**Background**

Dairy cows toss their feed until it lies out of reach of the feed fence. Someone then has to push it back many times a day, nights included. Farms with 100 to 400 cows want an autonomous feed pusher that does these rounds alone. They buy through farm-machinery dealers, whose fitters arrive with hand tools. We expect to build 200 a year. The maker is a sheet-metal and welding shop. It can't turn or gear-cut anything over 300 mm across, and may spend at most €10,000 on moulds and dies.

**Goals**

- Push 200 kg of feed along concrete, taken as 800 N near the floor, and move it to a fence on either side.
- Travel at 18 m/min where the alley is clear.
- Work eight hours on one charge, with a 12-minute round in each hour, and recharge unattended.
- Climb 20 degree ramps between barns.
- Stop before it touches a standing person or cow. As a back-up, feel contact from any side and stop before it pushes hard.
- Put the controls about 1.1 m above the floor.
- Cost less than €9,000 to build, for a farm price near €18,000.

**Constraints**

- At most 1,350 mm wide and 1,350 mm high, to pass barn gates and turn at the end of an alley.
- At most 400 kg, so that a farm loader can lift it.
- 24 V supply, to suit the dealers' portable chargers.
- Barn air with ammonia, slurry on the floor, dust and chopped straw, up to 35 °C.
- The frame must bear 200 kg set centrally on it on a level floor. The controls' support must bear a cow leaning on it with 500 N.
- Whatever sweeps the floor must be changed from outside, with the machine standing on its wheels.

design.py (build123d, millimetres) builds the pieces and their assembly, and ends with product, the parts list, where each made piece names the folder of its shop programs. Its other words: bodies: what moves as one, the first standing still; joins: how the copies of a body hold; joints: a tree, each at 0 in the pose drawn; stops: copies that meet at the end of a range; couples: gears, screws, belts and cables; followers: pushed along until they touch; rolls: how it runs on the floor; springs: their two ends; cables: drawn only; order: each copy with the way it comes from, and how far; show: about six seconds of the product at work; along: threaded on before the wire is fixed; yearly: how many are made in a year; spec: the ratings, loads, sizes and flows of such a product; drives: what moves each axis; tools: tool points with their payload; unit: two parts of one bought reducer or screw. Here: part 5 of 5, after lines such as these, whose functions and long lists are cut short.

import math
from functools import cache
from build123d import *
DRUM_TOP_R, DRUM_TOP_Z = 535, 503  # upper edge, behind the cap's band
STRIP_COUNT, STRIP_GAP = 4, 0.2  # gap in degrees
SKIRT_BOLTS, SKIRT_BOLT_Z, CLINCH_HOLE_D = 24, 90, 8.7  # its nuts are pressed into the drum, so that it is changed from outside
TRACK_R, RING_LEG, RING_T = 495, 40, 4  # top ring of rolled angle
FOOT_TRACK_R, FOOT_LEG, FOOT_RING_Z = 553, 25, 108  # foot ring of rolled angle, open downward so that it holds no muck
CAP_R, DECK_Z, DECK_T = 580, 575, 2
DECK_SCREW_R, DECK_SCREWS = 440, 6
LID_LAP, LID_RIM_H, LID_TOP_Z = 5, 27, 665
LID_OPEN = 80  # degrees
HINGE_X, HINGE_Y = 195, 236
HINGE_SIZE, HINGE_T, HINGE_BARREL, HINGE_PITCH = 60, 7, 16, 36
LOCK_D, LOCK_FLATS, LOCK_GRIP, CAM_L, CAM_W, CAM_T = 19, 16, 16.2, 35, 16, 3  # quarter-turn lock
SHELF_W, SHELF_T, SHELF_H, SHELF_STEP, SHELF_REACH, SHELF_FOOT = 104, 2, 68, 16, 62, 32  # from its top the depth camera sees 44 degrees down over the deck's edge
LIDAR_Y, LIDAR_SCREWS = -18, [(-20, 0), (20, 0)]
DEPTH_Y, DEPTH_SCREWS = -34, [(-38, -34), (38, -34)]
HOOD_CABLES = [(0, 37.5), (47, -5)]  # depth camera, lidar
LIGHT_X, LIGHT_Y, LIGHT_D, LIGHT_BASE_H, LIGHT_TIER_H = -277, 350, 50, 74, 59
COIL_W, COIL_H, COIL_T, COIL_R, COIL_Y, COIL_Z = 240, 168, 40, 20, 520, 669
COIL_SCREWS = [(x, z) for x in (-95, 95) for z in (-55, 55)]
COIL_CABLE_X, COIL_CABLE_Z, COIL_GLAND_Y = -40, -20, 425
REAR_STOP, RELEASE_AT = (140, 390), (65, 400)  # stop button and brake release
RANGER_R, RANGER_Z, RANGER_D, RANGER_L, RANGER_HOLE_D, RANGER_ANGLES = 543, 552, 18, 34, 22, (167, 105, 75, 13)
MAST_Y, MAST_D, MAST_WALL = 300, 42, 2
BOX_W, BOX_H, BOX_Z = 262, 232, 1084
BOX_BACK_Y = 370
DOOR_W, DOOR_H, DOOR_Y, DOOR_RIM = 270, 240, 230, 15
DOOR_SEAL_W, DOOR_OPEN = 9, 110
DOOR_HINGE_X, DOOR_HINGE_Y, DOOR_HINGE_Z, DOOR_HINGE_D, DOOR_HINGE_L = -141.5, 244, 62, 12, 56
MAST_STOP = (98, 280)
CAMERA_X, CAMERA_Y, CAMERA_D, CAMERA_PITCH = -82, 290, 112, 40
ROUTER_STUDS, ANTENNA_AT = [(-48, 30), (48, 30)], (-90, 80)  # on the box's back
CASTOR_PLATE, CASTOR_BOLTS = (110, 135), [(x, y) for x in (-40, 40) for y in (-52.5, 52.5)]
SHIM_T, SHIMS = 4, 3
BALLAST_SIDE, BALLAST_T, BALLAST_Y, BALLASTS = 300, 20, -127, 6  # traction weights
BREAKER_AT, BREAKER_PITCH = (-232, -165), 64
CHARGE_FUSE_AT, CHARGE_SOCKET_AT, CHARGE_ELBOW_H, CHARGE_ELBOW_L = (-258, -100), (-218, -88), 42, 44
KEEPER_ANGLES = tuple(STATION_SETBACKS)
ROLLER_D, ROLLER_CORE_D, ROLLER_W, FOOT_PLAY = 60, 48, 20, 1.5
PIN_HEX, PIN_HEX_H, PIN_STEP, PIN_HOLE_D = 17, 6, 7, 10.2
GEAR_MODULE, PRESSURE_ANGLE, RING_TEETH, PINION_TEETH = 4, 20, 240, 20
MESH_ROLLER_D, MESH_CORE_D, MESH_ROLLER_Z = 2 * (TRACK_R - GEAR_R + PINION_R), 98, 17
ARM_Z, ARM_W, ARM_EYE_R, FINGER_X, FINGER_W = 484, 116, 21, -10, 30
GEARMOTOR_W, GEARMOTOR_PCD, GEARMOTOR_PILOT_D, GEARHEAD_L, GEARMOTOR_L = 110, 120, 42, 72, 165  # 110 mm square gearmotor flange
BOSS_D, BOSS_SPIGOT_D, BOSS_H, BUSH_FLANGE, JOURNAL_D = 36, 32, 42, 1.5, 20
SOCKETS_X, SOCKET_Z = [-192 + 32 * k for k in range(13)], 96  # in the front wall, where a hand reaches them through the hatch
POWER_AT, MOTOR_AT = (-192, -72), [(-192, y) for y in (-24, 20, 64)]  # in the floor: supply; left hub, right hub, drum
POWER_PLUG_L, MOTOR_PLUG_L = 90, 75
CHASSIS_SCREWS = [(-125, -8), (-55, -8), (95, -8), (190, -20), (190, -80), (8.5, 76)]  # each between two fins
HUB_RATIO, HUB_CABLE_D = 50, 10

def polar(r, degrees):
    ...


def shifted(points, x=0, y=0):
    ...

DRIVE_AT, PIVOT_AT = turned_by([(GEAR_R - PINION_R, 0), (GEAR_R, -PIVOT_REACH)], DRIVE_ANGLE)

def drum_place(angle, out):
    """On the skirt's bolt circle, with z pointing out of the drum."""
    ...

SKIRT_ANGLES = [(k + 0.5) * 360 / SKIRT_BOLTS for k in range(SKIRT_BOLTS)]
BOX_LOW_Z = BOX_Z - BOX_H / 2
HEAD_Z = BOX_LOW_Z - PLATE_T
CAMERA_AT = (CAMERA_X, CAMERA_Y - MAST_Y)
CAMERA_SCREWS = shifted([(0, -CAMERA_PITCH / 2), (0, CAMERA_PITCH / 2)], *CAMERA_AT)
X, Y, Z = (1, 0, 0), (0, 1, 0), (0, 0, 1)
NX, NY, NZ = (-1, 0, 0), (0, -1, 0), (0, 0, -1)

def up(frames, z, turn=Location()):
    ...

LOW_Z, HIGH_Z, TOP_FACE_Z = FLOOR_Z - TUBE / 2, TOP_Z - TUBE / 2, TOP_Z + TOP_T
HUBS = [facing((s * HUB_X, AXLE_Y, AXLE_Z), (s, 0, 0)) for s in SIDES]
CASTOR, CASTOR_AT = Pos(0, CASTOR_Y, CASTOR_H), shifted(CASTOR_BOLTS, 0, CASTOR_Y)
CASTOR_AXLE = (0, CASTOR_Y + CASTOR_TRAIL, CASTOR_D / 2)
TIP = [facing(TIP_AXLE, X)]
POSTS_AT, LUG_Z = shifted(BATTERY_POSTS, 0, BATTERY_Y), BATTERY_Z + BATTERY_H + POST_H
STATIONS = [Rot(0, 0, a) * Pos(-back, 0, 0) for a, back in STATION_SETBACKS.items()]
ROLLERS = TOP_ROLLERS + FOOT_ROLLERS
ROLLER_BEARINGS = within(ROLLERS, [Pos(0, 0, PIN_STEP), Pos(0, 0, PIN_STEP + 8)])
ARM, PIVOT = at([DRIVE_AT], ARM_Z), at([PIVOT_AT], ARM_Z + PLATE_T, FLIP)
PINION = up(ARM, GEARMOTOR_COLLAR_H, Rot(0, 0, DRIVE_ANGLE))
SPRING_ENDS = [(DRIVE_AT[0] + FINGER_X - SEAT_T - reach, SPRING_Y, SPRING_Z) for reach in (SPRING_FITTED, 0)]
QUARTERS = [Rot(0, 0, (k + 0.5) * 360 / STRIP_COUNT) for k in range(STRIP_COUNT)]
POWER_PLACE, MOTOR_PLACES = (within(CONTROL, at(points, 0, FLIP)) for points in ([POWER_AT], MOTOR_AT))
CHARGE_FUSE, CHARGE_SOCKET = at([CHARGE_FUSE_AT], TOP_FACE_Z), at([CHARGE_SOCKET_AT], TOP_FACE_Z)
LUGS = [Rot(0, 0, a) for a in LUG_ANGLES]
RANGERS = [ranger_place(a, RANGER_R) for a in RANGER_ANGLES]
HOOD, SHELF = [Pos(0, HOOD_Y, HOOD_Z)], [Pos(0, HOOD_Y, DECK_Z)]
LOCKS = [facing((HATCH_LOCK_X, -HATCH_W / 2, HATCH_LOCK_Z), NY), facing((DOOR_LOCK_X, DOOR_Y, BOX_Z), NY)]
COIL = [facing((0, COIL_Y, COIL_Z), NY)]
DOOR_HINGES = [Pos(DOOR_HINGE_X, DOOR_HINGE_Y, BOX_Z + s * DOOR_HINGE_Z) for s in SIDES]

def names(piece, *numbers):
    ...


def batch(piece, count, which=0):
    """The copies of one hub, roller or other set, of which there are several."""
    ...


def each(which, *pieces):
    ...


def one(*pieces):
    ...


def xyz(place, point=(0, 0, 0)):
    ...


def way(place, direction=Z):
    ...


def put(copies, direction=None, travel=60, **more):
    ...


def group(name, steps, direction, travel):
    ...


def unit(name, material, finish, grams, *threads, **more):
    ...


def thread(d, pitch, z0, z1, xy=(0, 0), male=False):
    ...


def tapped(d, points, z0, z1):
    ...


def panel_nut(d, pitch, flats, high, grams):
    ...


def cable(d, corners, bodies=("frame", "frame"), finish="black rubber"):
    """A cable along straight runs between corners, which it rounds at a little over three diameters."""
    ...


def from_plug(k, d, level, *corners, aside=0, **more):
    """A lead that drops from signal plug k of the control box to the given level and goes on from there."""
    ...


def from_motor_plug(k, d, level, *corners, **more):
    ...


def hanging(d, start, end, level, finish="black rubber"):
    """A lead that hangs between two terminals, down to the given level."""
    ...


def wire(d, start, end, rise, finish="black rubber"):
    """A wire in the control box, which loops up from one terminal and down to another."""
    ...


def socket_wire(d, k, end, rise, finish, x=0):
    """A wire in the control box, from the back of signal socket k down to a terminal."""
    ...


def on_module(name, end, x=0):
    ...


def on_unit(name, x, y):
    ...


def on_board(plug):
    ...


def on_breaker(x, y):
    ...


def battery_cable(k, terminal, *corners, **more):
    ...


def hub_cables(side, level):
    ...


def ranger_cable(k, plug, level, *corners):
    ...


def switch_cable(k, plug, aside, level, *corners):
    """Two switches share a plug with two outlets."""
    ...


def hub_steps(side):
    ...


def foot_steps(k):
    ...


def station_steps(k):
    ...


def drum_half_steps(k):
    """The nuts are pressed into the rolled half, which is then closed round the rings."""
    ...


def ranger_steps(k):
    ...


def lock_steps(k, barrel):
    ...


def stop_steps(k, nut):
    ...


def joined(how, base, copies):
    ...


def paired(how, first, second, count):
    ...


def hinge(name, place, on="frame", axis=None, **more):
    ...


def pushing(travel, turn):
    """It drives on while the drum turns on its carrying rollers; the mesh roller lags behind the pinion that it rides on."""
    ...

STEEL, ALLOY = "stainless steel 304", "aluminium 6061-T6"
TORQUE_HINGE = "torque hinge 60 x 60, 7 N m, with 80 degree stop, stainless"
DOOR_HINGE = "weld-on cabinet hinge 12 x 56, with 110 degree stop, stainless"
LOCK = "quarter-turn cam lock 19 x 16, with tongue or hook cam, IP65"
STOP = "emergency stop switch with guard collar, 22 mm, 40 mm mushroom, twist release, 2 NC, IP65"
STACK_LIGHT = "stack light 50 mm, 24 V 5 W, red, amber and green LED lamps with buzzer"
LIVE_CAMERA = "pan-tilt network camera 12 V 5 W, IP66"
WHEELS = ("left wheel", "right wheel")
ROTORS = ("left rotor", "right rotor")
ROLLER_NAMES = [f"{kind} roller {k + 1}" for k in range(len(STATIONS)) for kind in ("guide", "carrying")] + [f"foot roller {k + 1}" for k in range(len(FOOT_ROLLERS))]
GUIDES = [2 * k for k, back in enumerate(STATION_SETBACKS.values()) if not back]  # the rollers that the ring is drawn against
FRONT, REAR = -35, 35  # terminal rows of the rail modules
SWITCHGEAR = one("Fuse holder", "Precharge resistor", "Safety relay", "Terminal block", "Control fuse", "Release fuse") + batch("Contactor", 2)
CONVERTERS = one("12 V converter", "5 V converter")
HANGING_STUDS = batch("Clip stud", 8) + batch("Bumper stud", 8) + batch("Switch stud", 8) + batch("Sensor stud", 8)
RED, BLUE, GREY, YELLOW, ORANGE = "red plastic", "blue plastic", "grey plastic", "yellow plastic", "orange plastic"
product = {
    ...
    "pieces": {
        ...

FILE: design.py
        "Wheel controller": unit("two-channel brushless servo drive 24 V, 2 x 30 A peak, safe torque off, low-side brake outputs with a release input, CAN", "aluminium", "black paint", 520),
        "Drum controller": unit("brushless motor drive 24 V, 30 A peak, safe torque off, CAN", "aluminium", "black paint", 200),
        "Computer": unit("fanless navigation computer 12 V 20 W, with gyroscope, CAN, USB and Ethernet", "aluminium", "dark grey paint", 750),
        "Gasket spacer": unit("spacer ring 5.3 x 8 x 2, stainless", "stainless steel", "stainless steel", 0.45),
        "Clip spacer": unit("aluminium round spacer M5 x 10, plain, outside 10", "aluminium", "aluminium", 1.5),
        "Cable clip": unit("cushioned stainless cable clamp for a 5 mm cable, 12 wide, M5", "stainless steel", "stainless steel", 4.8),
        "Board spacer": unit("spacer sleeve 6 x 3.2 x 10, nylon", "PA6", "white plastic", 0.23),
        "Panel socket": unit("keyed circular panel socket M12, M16 thread, IP67", "brass", "nickel", 18, thread(16, 1.5, 0, -10, male=True), thread(12, 1, 5, 15, male=True)),
        "Cable plug": unit("keyed right-angle cable plug M12, IP67", "PA6 and brass", "black plastic", 25, thread(12, 1, 5, 15)),
        "Motor socket": unit("keyed hybrid panel socket M23, M25 thread, 30 A power pins, IP67", "brass", "nickel", 70, thread(25, 1.5, 0, -10, male=True), thread(23, 1, 8, 20, male=True)),
        "Motor plug": unit("keyed hybrid cable plug M23, 30 A power pins, IP67", "PA6 and brass", "nickel", 120, thread(23, 1, 8, 20)),
        "Motor socket nut": panel_nut(25, 1.5, 30, 3.5, 8.5),
        **dict.fromkeys(("Socket nut", "Gland nut"), panel_nut(16, 1.5, 19, 2.8, 2.7)),
        "Sensor nut": panel_nut(18, 1, 24, 4, 8),
        "Lock nut": panel_nut(19, 1, 22, 3, 3.5),
        "Panel nut": panel_nut(22, 1.5, 27, 3, 6.4),
        "Antenna nut": panel_nut(12, 1, 17, 4, 4.7),
        "Deck grommet": unit("split cable grommet, 20 mm hole, 6 mm bore, for 2 mm sheet", "rubber EPDM", "black rubber", 2.1),
        "Camera grommet": unit("split cable grommet, 20 mm hole, 6 mm bore, for 1.5 mm sheet", "rubber EPDM", "black rubber", 1.9),
        "Mast grommet": unit("open cable grommet, 28 mm hole, 22 mm bore, for 1.5 mm sheet", "rubber EPDM", "black rubber", 1.9),
        "Mast plug": unit("blind grommet, 10 mm hole, 16 mm head", "rubber EPDM", "black rubber", 1),
        "Brush seal": unit("flexible strip brush 8 x 38, nylon bristles in a self-adhesive TPE carrier", "TPE", "black rubber", 420),
        "Lifting eye": unit("eye bolt DIN580 M12, 340 kg, stainless A2", "stainless steel", "stainless steel", 163, thread(12, 1.75, 0, -20.5, male=True)),
        "Range sensor": unit("infrared range sensor M18, 24 V 0.6 W, 0 to 10 V output, IP67", "PBT", "black plastic", 30, thread(RANGER_D, 1, 0, -RANGER_L, male=True)),
        "Hinge fixed leaf": unit(TORQUE_HINGE, "stainless steel", "stainless steel", 140),
        "Hinge moving leaf": unit(TORQUE_HINGE, "stainless steel", "stainless steel", 90),
        "Door hinge base": unit(DOOR_HINGE, STEEL, "stainless steel", 38),
        "Door hinge wing": unit(DOOR_HINGE, STEEL, "stainless steel", 28),
        "Hatch lock": unit(LOCK, "zinc", "black plastic", 35, thread(LOCK_D, 1, 0, 0.2 - LOCK_GRIP, male=True)),
        "Door lock": unit(LOCK, "zinc", "chrome", 55, thread(LOCK_D, 1, 0, 0.2 - LOCK_GRIP, male=True)),
        "Lock plug": unit(LOCK, "zinc", "chrome", 18),
        "Lock cam": unit(LOCK, "steel", "zinc steel", 12),
        "Hook cam": unit(LOCK, "steel", "zinc steel", 18),
        "Lidar": unit("2D lidar sensor 12 V 2.5 W, 25 m, Ethernet, two switching outputs for its stop field", "PC and aluminium", "black plastic", 170, *tapped(3, shifted(LIDAR_SCREWS, 0, -LIDAR_Y), 0, 6)),
        "Depth camera": unit("stereo depth camera 5 V 2.5 W, 120 x 90 degrees, USB", "aluminium", "dark grey paint", 75, *tapped(3, shifted(DEPTH_SCREWS, 0, -DEPTH_Y), 0, -6)),
        "Light base": unit(STACK_LIGHT, "PC", "#c9ccce plastic", 110, thread(22, 1.5, 0, -16, male=True)),
        "Green lamp": unit(STACK_LIGHT, "PC", "#19c48a plastic", 45),
        "Amber lamp": unit(STACK_LIGHT, "PC", "#f08a1c plastic", 45),
        "Red lamp": unit(STACK_LIGHT, "PC", "#e0281e plastic", 45),
        "Light cap": unit(STACK_LIGHT, "PC", "#c9ccce plastic", 9),
        "Charging receiver": unit("wireless charging receiver 29 V 15 A, potted coil with charge controller", "PC, potted", "black plastic", 3200, *tapped(6, COIL_SCREWS, 0, -12)),
        "Stop guard": unit(STOP, "PA6", "yellow plastic", 9),
        "Stop button": unit(STOP, "PA6", "yellow plastic", 16, thread(22, 1.5, 0, -14, male=True)),
        "Stop head": unit(STOP, "PA6", RED, 14),
        "Stop contacts": unit(STOP, "PA6", "black plastic", 32),
        "Display": unit("panel display with keypad 12 V 2 W, self-adhesive bezel, IP65", "ABS", "#dfe6dc plastic", 120),
        "Router": unit("Wi-Fi and 4G router 12 V 5 W, four ports", "aluminium", "dark grey paint", 190),
        "Antenna": unit("puck antenna, Wi-Fi and 4G, M12 stud, IP67", "ASA", "black plastic", 60, thread(12, 1, 0, -12, male=True)),
        "Camera body": unit(LIVE_CAMERA, "ASA", "white plastic", 380, *tapped(6, shifted(CAMERA_SCREWS, -CAMERA_AT[0], -CAMERA_AT[1]), 0, -11)),
        "Camera window": unit(LIVE_CAMERA, "PC", "black plastic", 160),
        "Camera dome": unit(LIVE_CAMERA, "ASA", "white plastic", 60),
    },
    "bodies": {
        "frame": one("Floor plate"),
        **{name: each(k, "Hub shell", "Hub cover", "Hub cap", "Tyre band", "Tyre", "Tyre circlip", "Shaft seal", "Gearbox carrier", "Wheel bearing outer ring", "Axle bearing outer ring")
           + batch("Hub O-ring", 2, k) + batch("Hub cover screw", 6, k) + batch("Hub cap screw", 12, k) + batch("Hub sealing washer", 6, k) + batch("Output dowel", 2, k)
           for k, name in enumerate(WHEELS)},
        **{name: each(k, "Rotor shaft", "Motor rotor", "Brake disc", "Encoder hub", "Gearbox sun") + batch("Shaft key", 2, k) + batch("Rotor bearing inner ring", 2, k)
           for k, name in enumerate(ROTORS)},
        "castor swivel": one("Castor fork"),
        "castor wheel": one("Castor wheel"),
        "tip roller": one("Tip roller"),
        "drum": batch("Drum half", 2) + one("Top ring", "Gear ring", "Foot ring") + batch("Skirt", STRIP_COUNT) + batch("Skirt strip", STRIP_COUNT) + batch("Skirt screw", SKIRT_BOLTS) + batch("Skirt nut", SKIRT_BOLTS),
        **{name: each(k, "Roller core", "Roller tread") + batch("Roller bearing outer ring", 2, k) for k, name in enumerate(ROLLER_NAMES)},
        "drive arm": one("Drive arm", "Arm boss", "Drum gearmotor") + ["Spring seat-2"] + batch("Pivot bush", 2) + batch("Gearmotor screw", 4),
        "pinion": one("Gearmotor shaft", "Pinion", "Mesh bearing inner ring", "Pinion circlip", "End washer", "End screw"),
        "mesh roller": one("Mesh roller core", "Mesh roller tread", "Mesh bearing outer ring"),
        "lid": one("Lid", "Lid rim", "Lid grip", "Lid seal", "Lid catch") + batch("Lid rib", 2) + batch("Lid pad", 2) + batch("Hinge moving leaf", 2) + batch("Lid screw", 4),
        "hatch lock": one("Lock plug", "Hook cam"),
        "door": one("Box door", "Door seal", "Door lock", "Display") + batch("Door hinge wing", 2) + ["Lock nut-2"],
        "door lock": ["Lock plug-2", "Lock cam-1"],
    },
    # Screws in tapped metal go in with thread lock, which also seals those that pass a wall; the pressed bearing rings in aluminium take retaining compound.
    # The corner seams of boxes and door, and the butt joints of rolled rings, are welds within one piece and so aren't listed
    "joins": [
        *joined("weld", "Floor plate-1", batch("Cross tube", 2) + batch("Rail", 2) + batch("Stub", 4) + one("Battery tray")),
        *[[f"Cross tube-{k // 2 + 1}", f"{piece}-{k + 1}", "weld"] for piece in ("Stub", "Post") for k in range(4)],
        *[[f"Cross tube-{c}", f"Rail-{r}", "weld"] for c in (1, 2) for r in (1, 2)],
        *[[f"Rail-{r}", f"Post-{p}", "weld"] for r, posts in ((3, (1, 3)), (4, (2, 4)), (5, (1, 2)), (6, (3, 4))) for p in posts],
        *joined("weld", "Top plate-1", batch("Post", 4) + names("Rail", 3, 4, 5, 6) + batch("Eye nut", 4)),
        *paired("weld", "Axle pad", "Rail", 2), *paired("weld", "Tip cheek", "Stub", 2), ["Spring tab-1", "Rail-3", "weld"], ["Pivot lug-1", "Post-3", "weld"],
        *[[f"Clamp dowel-{k + 1}", f"Axle pad-{k // 2 + 1}", "press"] for k in range(4)], ["Clamp dowel-1", "Axle clamp-1", "press"], ["Clamp dowel-3", "Axle clamp-2", "press"],
        *[[f"Outrigger-{k + 1}", f"Cross tube-{k // 2 + 1}", "weld"] for k in range(4)], *joined("press", "Floor plate-1", batch("Strap stud", 2)),
        *paired("glue", "Motor stator", "Motor housing", 2), *paired("glue", "Motor rotor", "Rotor shaft", 2), *paired("glue", "Encoder hub", "Rotor shaft", 2),
        *[[f"Rotor bearing inner ring-{k + 1}", f"Rotor shaft-{k // 2 + 1}", "press"] for k in range(4)],
        *paired("press", "Wheel bearing outer ring", "Hub shell", 2), *paired("press", "Axle bearing outer ring", "Hub cover", 2),
        *[[f"Output dowel-{k + 1}", f"Gearbox carrier-{k // 2 + 1}", "press"] for k in range(4)],
        *paired("press", "Shaft seal", "Hub cover", 2), *paired("press", "Tyre band", "Hub shell", 2), *paired("snap", "Tyre circlip", "Hub shell", 2),
        *paired("overmould", "Roller tread", "Roller core", len(ROLLERS)), *paired("overmould", "Mesh roller tread", "Mesh roller core", 1),
        *paired("press", "Mesh bearing outer ring", "Mesh roller core", 1), *paired("press", "Mesh bearing inner ring", "Pinion", 1), *paired("snap", "Pinion circlip", "Pinion", 1),
        *[[f"Roller bearing outer ring-{k + 1}", f"Roller core-{k // 2 + 1}", "press"] for k in range(len(ROLLER_BEARINGS))],
        *[[f"Roller circlip-{k + 1}", pin, "snap"] for k, pin in enumerate(batch("Roller pin", 8) + batch("Roller post", 4))],
        *joined("snap", "Tip pin-1", batch("Tip circlip", 2)), *paired("snap", "Pivot circlip", "Pivot post", 1),
        *joined("weld", "Drive arm-1", ["Arm boss-1", "Spring seat-2"]), *joined("press", "Arm boss-1", batch("Pivot bush", 2)),
        *paired("glue", "Battery cushion", "Battery tray", 1), *joined("clamp", "Battery-1", batch("Terminal boot", 2)),  # the boots grip by their own stretch
        ["Drum half-1", "Drum half-2", "weld"], *joined("weld", "Top ring-1", batch("Drum half", 2)), *joined("weld", "Foot ring-1", batch("Drum half", 2)),
        *[link for k in (0, 1) for link in joined("press", f"Drum half-{k + 1}", batch("Skirt nut", SKIRT_BOLTS // 2, k))],
        *paired("weld", "Control rim", "Control box", 1), *paired("weld", "Gear ring", "Top ring", 1), *paired("weld", "Coil rib", "Coil bracket", 1), *paired("snap", "Mast plug", "Mast", 1),
        *joined("snap", "DIN rail-1", SWITCHGEAR), *joined("snap", "Converter rail-1", CONVERTERS),
        *joined("weld", "Deck-1", one("Coaming") + batch("Deck rim", 4) + batch("Hinge post", 2)),
        *joined("weld", "Cap band-1", one("Cap bead") + batch("Bumper lug", 4)), *paired("glue", "Brush seal", "Cap band", 1),
        *joined("press", "Deck-1", batch("Hood stud", 6) + batch("Bracket stud", 3) + HANGING_STUDS),
        *joined("weld", "Lid-1", one("Lid rim", "Lid catch") + batch("Lid rib", 2) + batch("Lid pad", 2)), *paired("weld", "Lid rib", "Lid pad", 2), *paired("glue", "Lid seal", "Lid", 1),
        *paired("weld", "Lid grip", "Lid rim", 1), *paired("snap", "Hinge clip", "Door hinge base", 2),
        *joined("weld", "Sensor hood-1", one("Hood front", "Hood back")), *paired("glue", "Sensor window", "Hood front", 1),
        *joined("weld", "Mast-1", one("Mast foot", "Mast head", "Mast gusset")), *paired("weld", "Mast gusset", "Mast head", 1),
        *joined("weld", "Mast box-1", one("Door catch", "Hinge doubler") + batch("Door hinge base", 2)), *joined("press", "Mast box-1", batch("Router stud", 2)),
        *joined("weld", "Box door-1", batch("Door hinge wing", 2)), *joined("glue", "Box door-1", one("Door seal", "Display")),
    ],
    "joints": [
        *[hinge(name, hub, axis=X) for name, hub in zip(WHEELS + ROTORS, HUBS * 2)],
        hinge("drum", Pos(0, 0, DRUM_TOP_Z)),
        hinge("castor swivel", CASTOR),
        hinge("castor wheel", Pos(*CASTOR_AXLE), "castor swivel", X),
        hinge("tip roller", TIP[0]),
        *[hinge(name, place) for name, place in zip(ROLLER_NAMES, up(ROLLERS, PIN_STEP + 8))],
        hinge("drive arm", up(PIVOT, BOSS_H / 2)[0], axis=Z, range=[-1, 1]),  # what run-out and wear ask; with its spring slack it swings further
        hinge("pinion", ARM[0], "drive arm"),
        hinge("mesh roller", up(PINION, MESH_ROLLER_Z + ROLLER_W / 2)[0], "pinion"),
        hinge("hatch lock", LOCKS[0], range=[0, 90]),
        hinge("lid", Pos(0, HINGE_Y, LID_TOP_Z + HINGE_BARREL / 2), axis=NX, range=[0, LID_OPEN], after={"hatch lock": 90}, holds_by=one("Hinge fixed leaf", "Hinge moving leaf")),
        hinge("door", Pos(DOOR_HINGE_X, DOOR_HINGE_Y, BOX_Z), axis=NZ, range=[0, DOOR_OPEN], after={"door lock": 90}, holds_by="hand"),
        hinge("door lock", LOCKS[1], "door", range=[0, 90]),
    ],
    "stops": [{"joint": "lid", "at": LID_OPEN, "between": one("Hinge moving leaf", "Hinge fixed leaf")},
              {"joint": "door", "at": DOOR_OPEN, "between": one("Door hinge wing", "Door hinge base")}],
    "couples": [
        *[{"follows": rotor, "drive": wheel, "ratio": HUB_RATIO, "between": each(k, "Gearbox sun", "Gearbox carrier"), "unit": True} for k, (rotor, wheel) in enumerate(zip(ROTORS, WHEELS))],
        {"follows": "pinion", "drive": "drum", "ratio": RING_TEETH / PINION_TEETH, "between": one("Pinion", "Gear ring")},
        *[{"follows": ROLLER_NAMES[k], "drive": "drum", "between": [f"Roller tread-{k + 1}", "Top ring-1"], "friction": True} for k in GUIDES],
    ],
    "followers": [{"joint": "drive arm", "between": one("Mesh roller tread", "Top ring"), "toward": -1}],
    "springs": [{"copy": "Tension spring-1", "from": ["frame", list(SPRING_ENDS[0])], "to": ["drive arm", list(SPRING_ENDS[1])]}],
    "rolls": {"along": list(NY), "wheels": [["left wheel", "Tyre-1"], ["right wheel", "Tyre-2"], ["castor wheel", "Castor wheel-1"]]},
    # Wheels: 2.4 N m x 50 x 0.9 is 108 N m, and the controller's 21 A give 150. 800 N of feed, with the 320 N sideways that the turning drum adds, ask 96 of one
    #   wheel and 16 of the other, and a grip of 0.6, which the lugs are for; an even slope of 20 degrees asks 77. Where encoders and gyroscope show slip, the
    #   computer eases the drum's torque, down to a free drum, which asks 56 of each wheel and a grip of 0.35. Each brake holds 200 N m.
    # Drum: the gearmotor's 23 N m x 12 x 0.95, less 32 for rollers (rolling at 0.02), bearings and brush, is 230 N m; 800 N of feed at a friction of 0.4 ask 189.
    #   The teeth can't slip, so the Hall sensors count the drum itself. In a jam the controller holds 20 A, 260 N m, and then trips; the teeth then push the
    #   pinion out with 235 N, against the spring's 460.
    "drives": [
        *[{"joint": name, "by": each(k, "Motor stator", "Motor rotor"), "rated": 108, "peak": 150, "speed": 138, "brake": True} for k, name in enumerate(WHEELS)],
        {"joint": "drum", "by": one("Drum gearmotor", "Gearmotor shaft"), "rated": 230, "peak": 260, "speed": 60},
    ],
    "tools": [{"on": "Top plate-1", "at": [0, 0, TOP_FACE_Z], "payload_kg": 200}],
    # Supply rails
    #   24 V battery, 60 Ah: through the two-pole 60 A main breaker and the 70 A power plug, in 10 mm2. All loads take 54 A rated and 68 A at their limits.
    #   29 V charge, 15 A: receiver, charge plug and 20 A charge fuse to the battery's side of the breaker, in 4 mm2; so the open breaker leaves the machine dead
    #     at the dock too. A portable charger in the charge socket revives a flat battery where it stands.
    #   24 V drives, 62 A at most: through two 63 A contactors in series; the drum's controller has a 25 A fuse. The first closes 0.5 s before the second, and the
    #     22 ohm resistor across the second charges the drives' capacitors meanwhile.
    #   24 V control, 6 A: ahead of the contactors, through the 8 A control fuse to both converters, the safety relay, which feeds the brakes, and the IO board,
    #     which feeds range sensors and stack light.
    #   24 V brake release, 1.6 A: ahead of the contactors, through the 3.15 A release fuse and the release button, socket 7, to the wheel controller's release input,
    #     which closes its brake outputs and feeds the coils; a diode in each keeps this feed and the safety relay's apart.
    #   12 V, 5 A converter: computer, and through it lidar, router, display and live camera.      5 V, 3 A converter: depth camera.
    # Drivers and inputs
    #   Hub motors (15 A, 21 A peak) and their encoders: wheel controller, M23 sockets 1 and 2, one hybrid cable through each axle.
    #   Brakes (0.8 A each), in the same cables: plus from the safety relay, minus through the wheel controller, so either closes them, whatever the rolling motors
    #     feed back. While the release button is held they are open, and the robot is pushed by hand with its drives dead.
    #   Drum gearmotor (18 A, 20 A peak) and its Hall sensors: drum controller, M23 socket 3.
    #   Safety relay, inputs: two channels each for the stop buttons in series (sockets 5 and 8), the four bumper switches in series (sockets 2 and 12) and the lidar's
    #     stop field (socket 9); both contactors' mirror contacts in series, so that a welded one bars the restart; reset, by a key on the display through the computer.
    #     Outputs: first contactor, second contactor, safe torque off of both controllers, brakes. Its signal output goes to J8 of the IO board.
    #   Range sensors: J3 to J6 of the IO board, sockets 1, 3, 11 and 13.      Stack light and buzzer: J7, socket 4.
    #   Router, lidar and depth camera: computer, sockets 6, 9 and 10; these leads are drawn in by their far ends.      CAN: computer, both controllers and J2 of the IO board.
    # Stopping
    #   It runs 18 m/min only forward and while the lidar sees 1 m clear; along the fence, backward and near anything, 12 m/min. Relay and brakes take 60 ms, and
    #   the wheels skid at a grip of 0.5. The lidar's stop field, 200 mm ahead of the foot, stops it untouched: 65 mm from 18 m/min, with 100 ms for the scan.
    #   The bumper backs that up from 12 m/min: 3.5 mm to trip, 12 of delay and 7.3 of skid are 23 of its 25 mm.
    # Heat in the control box
    #   45 W over the rounds leave by the heat sink (1.6 W/K) and the black walls (1.6 W/K): 14 K, or 49 C in a barn of 35, against the modules' limit of 55.
    "cables": [
        *hub_cables(0, 315), *hub_cables(1, 300),
        from_motor_plug(2, 9, 345, (260, 40, 300), (*DRIVE_AT, 270), (*DRIVE_AT, ARM_Z - GEARMOTOR_L), bodies=("frame", "drive arm")),
        from_plug(8, 5.5, 380, (205, -20, 380), (205, -240, 380), *(xyz(SHELF[0], (*HOOD_CABLES[1], z)) for z in (380 - DECK_Z, SHELF_H - 12)),
                  xyz(SHELF[0], (28, HOOD_CABLES[1][1], SHELF_H - 12))),
        from_plug(9, 5.5, 400, (188, -20, 400), (188, -240, 400), *(xyz(SHELF[0], (*HOOD_CABLES[0], z)) for z in (400 - DECK_Z, SHELF_H + 12.5)),
                  xyz(SHELF[0], (0, DEPTH_Y + 12.5, SHELF_H + 12.5))),
        from_plug(3, 6, 390, (-96, 250, 390), (LIGHT_X + 27, LIGHT_Y, 390), (LIGHT_X, LIGHT_Y, 480), (LIGHT_X, LIGHT_Y, DECK_Z - 16)),
        from_plug(6, 5, 405, (*RELEASE_AT, 405), (*RELEASE_AT, DECK_Z - 47)),
        from_plug(7, 5, 405, (*REAR_STOP, 405), (*REAR_STOP, DECK_Z - 47)),
        from_plug(4, 5, 405, (-5, MAST_Y, 405), (-5, MAST_Y, BOX_LOW_Z + 75), (*MAST_STOP, BOX_LOW_Z + 75), (*MAST_STOP, BOX_LOW_Z + 47)),
        from_plug(5, 7, 392, (4.5, MAST_Y, 392), (4.5, MAST_Y, BOX_LOW_Z + 30), (20, 355, BOX_LOW_Z + 60), (20, 355, BOX_Z - 7), finish=GREY),
        ranger_cable(0, 0, 425), ranger_cable(1, 2, 405), ranger_cable(2, 10, 395), ranger_cable(3, 12, 440),
        switch_cable(0, 11, 2.6, 420), switch_cable(1, 1, 2.6, 380, (-157, 250)), switch_cable(2, 1, -2.6, 405), switch_cable(3, 11, -2.6, 360, (205, -20), (205, -240)),
        cable(5, [(-20, 355, BOX_Z - 7), (-20, 355, BOX_Z - 50), (CAMERA_X, CAMERA_Y, BOX_Z - 50), (CAMERA_X, CAMERA_Y, HEAD_Z)], finish=GREY),
        cable(3, [(-30, 355, BOX_Z + 67), (-30, 355, BOX_Z + 95), (-60, 325, BOX_Z + 95), (ANTENNA_AT[0], 325, BOX_Z + ANTENNA_AT[1]),
                  (ANTENNA_AT[0], BOX_BACK_Y - 12, BOX_Z + ANTENNA_AT[1])]),
        # The display's lead hangs in a loop on the hinge side: it is 360 long, and the open door asks 250.
        cable(4, [(-41, 355, BOX_Z + 10), (-108, 355, BOX_Z + 10), (-108, 355, BOX_Z - 80), (-108, 280, BOX_Z - 80), (-108, 280, BOX_Z - 18), (-40, 280, BOX_Z - 18), (-40, DOOR_Y + 24, BOX_Z - 18)],
              bodies=("frame", "door"), finish=GREY),
        battery_cable(0, on_breaker(-14, 5), finish=RED), battery_cable(1, on_breaker(10, 14), (BREAKER_AT[0] + 10, POSTS_AT[1][1])),
        hanging(7, on_breaker(-8, -14), xyz(POWER_PLACE[0], (4.5, 0, POWER_PLUG_L)), 340, RED), hanging(7, on_breaker(8, -14), xyz(POWER_PLACE[0], (-4.5, 0, POWER_PLUG_L)), 340),
        hanging(4.5, on_breaker(-14, 12), xyz(CHARGE_FUSE[0], (-3, -3, -50)), 485, RED),
        hanging(4.5, xyz(CHARGE_FUSE[0], (3, 3, -50)), xyz(CHARGE_SOCKET[0], (-4, 4, -16)), 502, RED),
        hanging(4.5, on_breaker(3, 17), xyz(CHARGE_SOCKET[0], (4, -4, -16)), 502),
        cable(7.5, [xyz(COIL[0], (COIL_CABLE_X, COIL_CABLE_Z, 0)), (COIL_CABLE_X, COIL_GLAND_Y, COIL_Z + COIL_CABLE_Z), (COIL_CABLE_X, COIL_GLAND_Y, 448), (-245, 240, 448), (-245, 40, 448),
                    *(xyz(CHARGE_SOCKET[0], (0, y, z)) for y, z in ((69, 448 - TOP_FACE_Z), (69, CHARGE_ELBOW_H), (CHARGE_ELBOW_L, CHARGE_ELBOW_H)))]),
        wire(6, (POWER_AT[0] - 5, POWER_AT[1] + 5, 10), on_module("contactor", FRONT - 3, -12), 90, RED),
        wire(6, (POWER_AT[0] + 5, POWER_AT[1] - 5, 10), on_module("terminals", FRONT - 4, -6), 100),
        wire(6, on_module("contactor", REAR + 4, 10), on_module("second contactor", FRONT - 3, -12), 80, RED),
        wire(6, on_module("second contactor", REAR + 5, 10), on_unit("wheel drive", -40, 40), 86, RED),
        wire(2.5, on_module("second contactor", FRONT - 4, -4), on_module("precharge", FRONT - 4), 68, RED), wire(2.5, on_module("precharge", REAR - 2), on_module("second contactor", REAR - 2, 4), 68, RED),
        wire(6, on_module("terminals", FRONT + 5, 5), on_unit("wheel drive", -42, -32), 88),
        wire(3.5, on_module("second contactor", REAR + 6, -4), on_module("fuse", REAR + 6, -2), 90, RED), wire(3.5, on_module("fuse", FRONT + 7), on_unit("drum drive", -10, -31), 112, RED),
        wire(3.5, on_module("terminals", REAR - 3, 6), on_unit("drum drive", -10, 31), 88),
        wire(3, on_module("contactor", FRONT + 4, -3), on_module("control fuse", FRONT - 1), 90, RED),
        wire(3, on_module("contactor", FRONT - 6, 2), on_module("release fuse", FRONT - 6), 102, RED),
        wire(2.5, on_module("control fuse", REAR - 8), on_module("12 V", REAR - 4, 12), 78, RED),
        wire(2.5, on_module("12 V", REAR - 4, -4), on_module("terminals", FRONT + 7, -6), 72),
        wire(3, on_module("12 V", REAR + 4, 4), on_module("5 V", REAR + 4), 72, GREY), wire(3, on_module("12 V", REAR - 6, -12), on_module("relay", FRONT + 8, 2), 72, GREY),

        # Coils, the mirror contacts' loop, safe torque off, and the brakes' plus.
        wire(2.5, on_module("relay", REAR - 8, -2), on_module("contactor", REAR - 8, 6), 74, BLUE), wire(2.5, on_module("relay", REAR - 8, -8), on_module("second contactor", REAR - 8, 6), 68, BLUE),
        wire(2, on_module("relay", FRONT + 8, -3), on_module("contactor", FRONT + 8, 4), 72, YELLOW), wire(2, on_module("contactor", FRONT + 8, 12), on_module("second contactor", FRONT + 8, 4), 66, YELLOW),
        wire(2, on_module("second contactor", FRONT + 8, 12), on_module("relay", FRONT + 8, -8), 66, YELLOW),
        wire(2.5, on_module("relay", REAR - 8, 8), on_unit("wheel drive", -25, 32), 74, YELLOW), wire(2.5, on_module("relay", REAR - 8, 3), on_unit("drum drive", -12, 41), 100, YELLOW),
        *[wire(2.5, on_module("relay", REAR, -8 + 5 * k), (x - 7, y, 10), 104 + 4 * k, RED) for k, (x, y) in enumerate(MOTOR_AT[:2])],
        wire(2.5, on_unit("wheel drive", -25, 41), on_module("relay", REAR, 4), 78, RED),
        wire(3, on_module("relay", FRONT - 7, -8), on_board("J1"), 76, GREY),
        wire(2.5, on_module("relay", FRONT - 7, 8), on_board("J8"), 78, BLUE), wire(2.5, on_unit("computer", -40, 22), on_module("relay", FRONT + 8, 8), 106, BLUE),
        wire(3.5, on_module("12 V", FRONT - 7, 8), on_unit("computer", -55, 29), 82, GREY),
        wire(3, on_board("J2"), on_unit("computer", -55, 21), 78, BLUE), wire(3, on_unit("computer", 40, 29), on_unit("wheel drive", 44, -37), 74, BLUE),
        wire(3, on_unit("wheel drive", 40, 41), on_unit("drum drive", 12, 41), 60, BLUE),
        wire(6, (*MOTOR_AT[0], 10), on_unit("wheel drive", 15, -41), 112, ORANGE), wire(6, (*MOTOR_AT[1], 10), on_unit("wheel drive", 0, 34), 82, ORANGE),
        wire(6, (*MOTOR_AT[2], 10), on_unit("drum drive", 8, 32), 94, ORANGE),
        socket_wire(3, 0, on_board("J3"), 42, GREY), socket_wire(3, 2, on_board("J4"), 40, GREY),
        socket_wire(3, 3, on_board("J7"), 40, GREY), socket_wire(3, 10, on_board("J5"), 126, GREY),
        socket_wire(3, 12, on_board("J6"), 68, GREY),
        socket_wire(3, 1, on_module("relay", FRONT, -8), 80, YELLOW), socket_wire(3, 4, on_module("relay", FRONT - 7), 78, YELLOW),
        socket_wire(3, 7, on_module("relay", FRONT), 76, YELLOW), socket_wire(3, 11, on_module("relay", FRONT + 1, 8), 84, YELLOW),
        socket_wire(2.5, 6, on_module("release fuse", REAR), 108, RED, -2),
        socket_wire(2.5, 6, on_unit("wheel drive", -30, -41), 62, RED, 2),
        socket_wire(4, 5, on_unit("computer", -55, -22), 74, GREY), socket_wire(4, 8, on_unit("computer", -15, 22), 72, GREY),
        socket_wire(4, 9, on_unit("computer", 15, 22), 72, GREY, 3),
        socket_wire(3, 9, on_module("5 V", FRONT - 7), 92, GREY, -3), socket_wire(2.5, 8, on_module("relay", FRONT - 3, 4), 96, YELLOW, -4),
    ],
    "order": [
        put(one("Floor plate")), put(batch("Strap stud", 2), NZ, 30),
        put(batch("Cross tube", 2), NZ), put(batch("Rail", 2), NZ), put(batch("Stub", 4), NZ), put(batch("Axle pad", 2) + batch("Outrigger", 4), NZ), put(batch("Tip cheek", 2), NZ, 100),
        put(one("Battery tray"), Z), put(batch("Post", 4), Z), put(names("Rail", 3, 4), Z), put(names("Rail", 5, 6), Z),
        put(one("Spring tab"), NX), put(one("Pivot lug"), X),
        *group("top plate", [put(one("Top plate")), put(batch("Eye nut", 4), NZ, 30)], Z, 120),
        put(batch("Clamp dowel", 4), NZ), put(batch("Axle clamp", 2), NZ), *hub_steps(0), *hub_steps(1), put(batch("Axle clamp", 2, 1), NZ), put(batch("Clamp screw", 8), NZ, 90),
        *[put(names("Castor shim", k), NZ) for k in range(SHIMS, 0, -1)], put(one("Castor plate", "Castor fork", "Castor wheel"), NZ),
        put(batch("Castor washer", 4), Z, 20), put(batch("Castor bolt", 4), Z),
        *[put(each(k, "Castor nut"), path=[[0, 0, -30], [3 * x, 0, 0], [0, 0, -250]]) for k, (x, _) in enumerate(CASTOR_BOLTS)],
        put(one("Tip roller"), NZ, 80), put(one("Tip pin"), NX, 140), put(one("Tip circlip"), NX, 15), put(["Tip circlip-2"], X, 15),
        *[put(each(k, "Traction weight"), NZ, 120) for k in range(BALLASTS)],
        put(batch("Weight washer", 4), Z, 20), put(batch("Weight bolt", 4), Z, 170), put(batch("Weight washer", 4, 1), NZ, 40), put(batch("Weight nut", 4), NZ, 40),
        *[step for k in range(len(STATIONS)) for step in station_steps(k) + foot_steps(k)],
        *group("drum drive", [
            put(one("Drive arm")), put(one("Arm boss"), NZ), put(["Spring seat-2"], NX), put(one("Pivot bush"), Z, 30), put(["Pivot bush-2"], NZ, 30),
            put(one("Pivot post"), NZ), put(one("Pivot circlip"), Z, 15), put(one("Drum gearmotor", "Gearmotor shaft"), NZ), put(batch("Gearmotor screw", 4), Z),
            *group("pinion", [
                put(one("Pinion")),
                *group("mesh roller", [put(one("Mesh roller core")), put(one("Mesh roller tread"), in_place="poured"),  # it is injected round the primed core
                                       put(one("Mesh bearing inner ring", "Mesh bearing outer ring"), NZ, 25)], NZ, 45),
                put(one("Pinion circlip"), NZ, 30),
            ], Z, 70),
            put(one("End washer"), Z, 20), put(one("End screw"), Z, 30),
        ], X, 200),
        put(one("Pivot washer"), NZ, 20), put(one("Pivot bolt"), NZ, 50),
        # The drum goes on while the drive arm is free; spring and screw follow through the empty battery bay, where the screw is also set later on.
        *group("drum", [
            put(one("Top ring")), put(one("Gear ring"), Z, 20), *drum_half_steps(0), put(one("Foot ring"), NY, 600), *drum_half_steps(1),
            *[put(each(k, piece), way(place, X), 40) for piece in ("Skirt", "Skirt strip") for k, place in enumerate(QUARTERS)],
            *[put(each(k, "Skirt screw"), way(drum_place(a, 0)), 30) for k, a in enumerate(SKIRT_ANGLES)],
        ], Z, 620),
        *[put(each(k, "Keeper"), (*polar(1, a), 0), 90) for k, a in enumerate(KEEPER_ANGLES)], put(batch("Keeper screw", 8), Z, 40),
        *[put(each(k, "Bumper rest"), way(place, X), 90) for k, place in enumerate(LUGS)], put(batch("Rest screw", 8), Z, 40),
        {"group": "spring", "steps": [put(one("Tension spring")), put(one("Spring seat"), NX, 20)]},
        put(["@spring"], path=[[-15, 0, 0], [0, 50, 0], [-220, 0, 0], [0, 0, 130]]),
        {"group": "tension screw", "steps": [put(one("Tension screw")), put(one("Tension nut"), X, 70)]}, put(["@tension screw"], path=[[-140, 0, 0], [0, 0, 130]]),
        put(batch("Rubber mount", 4), Z, 30),
        *group("control box", [
            put(one("Control box")), put(one("Control rim"), Z, 20),
            put(batch("Panel socket", len(SOCKETS_X)), NY, 30), put(batch("Socket nut", len(SOCKETS_X)), path=[[0, 30, 0], [0, 0, 60]]),
            put(batch("Motor socket", 3) + one("Power socket"), NZ, 30), put(batch("Motor socket nut", 3) + one("Power socket nut"), path=[[0, 0, 60], [20, 5, 0], [0, 0, 90]]),
            *group("mounting plate", [
                put(one("Mounting plate")), put(one("DIN rail", "Converter rail", "Wheel controller", "Drum controller", "Computer") + batch("Board spacer", 4), Z),
                put(batch("Rail screw", 4) + batch("Unit screw", 6) + one("IO board"), Z), put(batch("Board screw", 4), Z),
                put(SWITCHGEAR + CONVERTERS, Z),
            ], Z, 140),
            put(one("Heat sink"), NZ, 30), put(batch("Plate screw", len(CHASSIS_SCREWS)), Z, 140), put(one("Control gasket"), Z, 20), put(batch("Gasket spacer", 8), Z, 20), put(one("Control cover"), Z, 20),
            put(batch("Cover sealing washer", 8), Z, 20), put(batch("Cover screw", 8), Z, 20),
        ], Z, 200),
        put(batch("Mount nut", 4), Z, 20),
        put(batch("Motor plug", 3), path=[[0, 0, -40], [70, 0, 0], [0, -240, 0], [0, 0, 300]]), put(one("Power plug"), path=[[0, 0, -40], [70, 0, 0], [0, -140, 0], [0, 0, 300]]),
        put(one("Main breaker"), Z), put(batch("Breaker screw", 2), Z, 40), put(one("Charge fuse", "Charge socket"), Z), put(["Panel nut-5", "Motor socket nut-4"], NZ, 50),
        put(one("Battery cushion"), Z, 400), put(one("Battery"), Z, 400),
        put(one("Battery strap"), Z, 400), put(batch("Strap washer", 2), Z, 400), put(batch("Strap nut", 2), Z, 400),
        put(batch("Cable lug", 2), Z, 200), put(batch("Terminal screw", 2), Z, 200), put(batch("Terminal boot", 2), Z, 200),
        *group("cap", [
            put(one("Deck")), put(batch("Hood stud", 6) + batch("Bracket stud", 3), NZ, 30), put(HANGING_STUDS, Z, 30),
            put(batch("Deck rim", 4), NZ, 30), put(one("Coaming") + batch("Hinge post", 2), Z, 30), put(batch("Deck grommet", 2), Z, 15),
            put(batch("Clip spacer", 8), NZ, 30), put(batch("Cable clip", 8), NZ, 30), put(batch("Clip nut", 8), NZ, 30),
            *[step for k in range(len(RANGERS)) for step in ranger_steps(k)], put(batch("Sensor bracket nut", 8), NZ, 45),
            put(batch("Bumper switch", 4) + batch("Switch lever", 4), NZ, 30), put(batch("Switch nut", 8) + batch("Bumper mount", 8), NZ, 30),
            *group("bumper", [put(one("Cap band")), put(one("Cap bead"), NZ, 30), put(batch("Bumper lug", 4), Z, 50)], NZ, 60),
            put(batch("Bumper screw", 8), NZ, 30),
            put(one("Brush seal"), in_place="wound"),  # it is bent round and stuck in
            put(one("Release button", "Release head"), Z, 40), put(["Panel nut-4"], NZ, 20), put(one("Release contacts"), NZ, 20),
            *lock_steps(0, "Hatch lock-1"), *stop_steps(0, 1),
            put(one("Light base", "Green lamp", "Amber lamp", "Red lamp", "Light cap", "Cable gland"), Z, 30), put(["Panel nut-2", "Gland nut-1"], NZ, 30),
            *group("charging receiver", [put(one("Coil bracket")), put(one("Coil rib"), NY, 20), put(one("Charging receiver"), Y, 20), put(batch("Receiver screw", 4), NY, 30)], Z, 30),
            put(batch("Coil washer", 3), Z, 30), put(batch("Coil nut", 3), Z, 30),
            put(one("Hook cam"), Y, 15),
        ], Z, 170),
        put(batch("Deck screw", DECK_SCREWS) + batch("Lifting eye", 4), Z, 40),
        *group("sensors", [put(one("Sensor shelf")), put(one("Lidar"), NY), put(batch("Sensor screw", 2), Z), put(one("Depth camera"), Z), put(batch("Sensor screw", 2, 1), NZ)], Z, 30),
        put(names("Hood nut", 5, 6), Z), put(one("Hood gasket"), Z, 110), put(batch("Gasket spacer", 4, 2), Z, 20),
        *group("hood", [put(one("Sensor hood")), put(one("Hood front", "Hood back"), NZ, 110), put(one("Sensor window"), NZ, 110)], Z, 110), put(batch("Hood nut", 4), Z, 30),
        put(one("Cable sleeve"), Z, 70),
        *group("mast", [put(one("Mast foot")), put(one("Mast"), Z, 20), put(one("Mast head"), Z, 20), put(one("Mast gusset"), NX, 40), put(one("Mast plug"), NY, 15)], Z, 30),
        put(batch("Mast washer", 4), Z, 20), put(batch("Mast screw", 4), Z, 40),
        *group("mast box", [
            put(one("Mast box")), put(batch("Router stud", 2), Y, 20), put(one("Door catch", "Hinge doubler"), NY, 50), put(batch("Door hinge base", 2), NX, 30),
            put(one("Router"), NY, 150), put(batch("Router nut", 2), NY, 150),
            put(one("Antenna"), Y, 20), put(one("Antenna nut"), NY, 150), put(one("Mast grommet", "Camera grommet"), NZ, 15), *stop_steps(1, 3),
        ], Z, 60),
        put(batch("Box screw", 4), Z, 20), put(one("Camera body", "Camera window", "Camera dome"), NZ, 30), put(batch("Camera screw", 2), Z, 30),
        {"group": "door", "steps": [put(one("Box door")), put(batch("Door hinge wing", 2), NX, 30), put(one("Door seal"), Y, 30), *lock_steps(1, "Door lock-1")]},
        put(["@door"], path=[[0, 0, 34], [-100, 0, 0]], turn={"at": xyz(DOOR_HINGES[0]), "axis": list(NZ), "angle": 90}),
        put(one("Lock cam"), path=[[0, 15, 0], [-100, 0, 0], [0, -100, 0]]), put(one("Display"), NY, 40), put(batch("Hinge clip", 2), NX, 20),
        put(batch("Cable plug", len(SOCKETS_X)), path=[[0, -13, 0], [0, 0, 200]]), put(one("Charge plug"), Z, 120),  # through the hatch
        {"group": "lid", "steps": [
            put(one("Lid")), put(batch("Lid pad", 2), NZ, 20), put(one("Lid rim", "Lid catch") + batch("Lid rib", 2), NZ, 40), put(one("Lid grip"), NY, 20), put(one("Lid seal"), NZ, 80),
            put(batch("Hinge fixed leaf", 2) + batch("Hinge moving leaf", 2), Z, 20), put(batch("Lid screw", 4), Z, 30),
        ]},
        put(["@lid"], Z, 100, aside={"Hook cam-1": [-40, 0, 0]}),  # the hook is turned open meanwhile
        put(batch("Hinge screw", 4), Z, 30), put(batch("Hinge nut", 4), NZ, 30),
    ],
    "show": [
        {"light": True, "seconds": 0.5},
        {"move": pushing(600, 120), "seconds": 3, "steady": True},
        {"move": pushing(1200, 0), "seconds": 3, "steady": True},
    ],
    "spec": {
        "size": [1200, 1200, 1204], "grams": 343000,
        "volts": 24, "watts": 135, "run_hours": 8,
        "loads": [{"on": "Foot ring-1", "newtons": 800, "way": list(Y), "at": [0, -FOOT_TRACK_R - FOOT_LEG, FOOT_RING_Z - RING_T / 2]}],  # 200 kg of feed sliding on concrete, against the drum's foot
    },
}
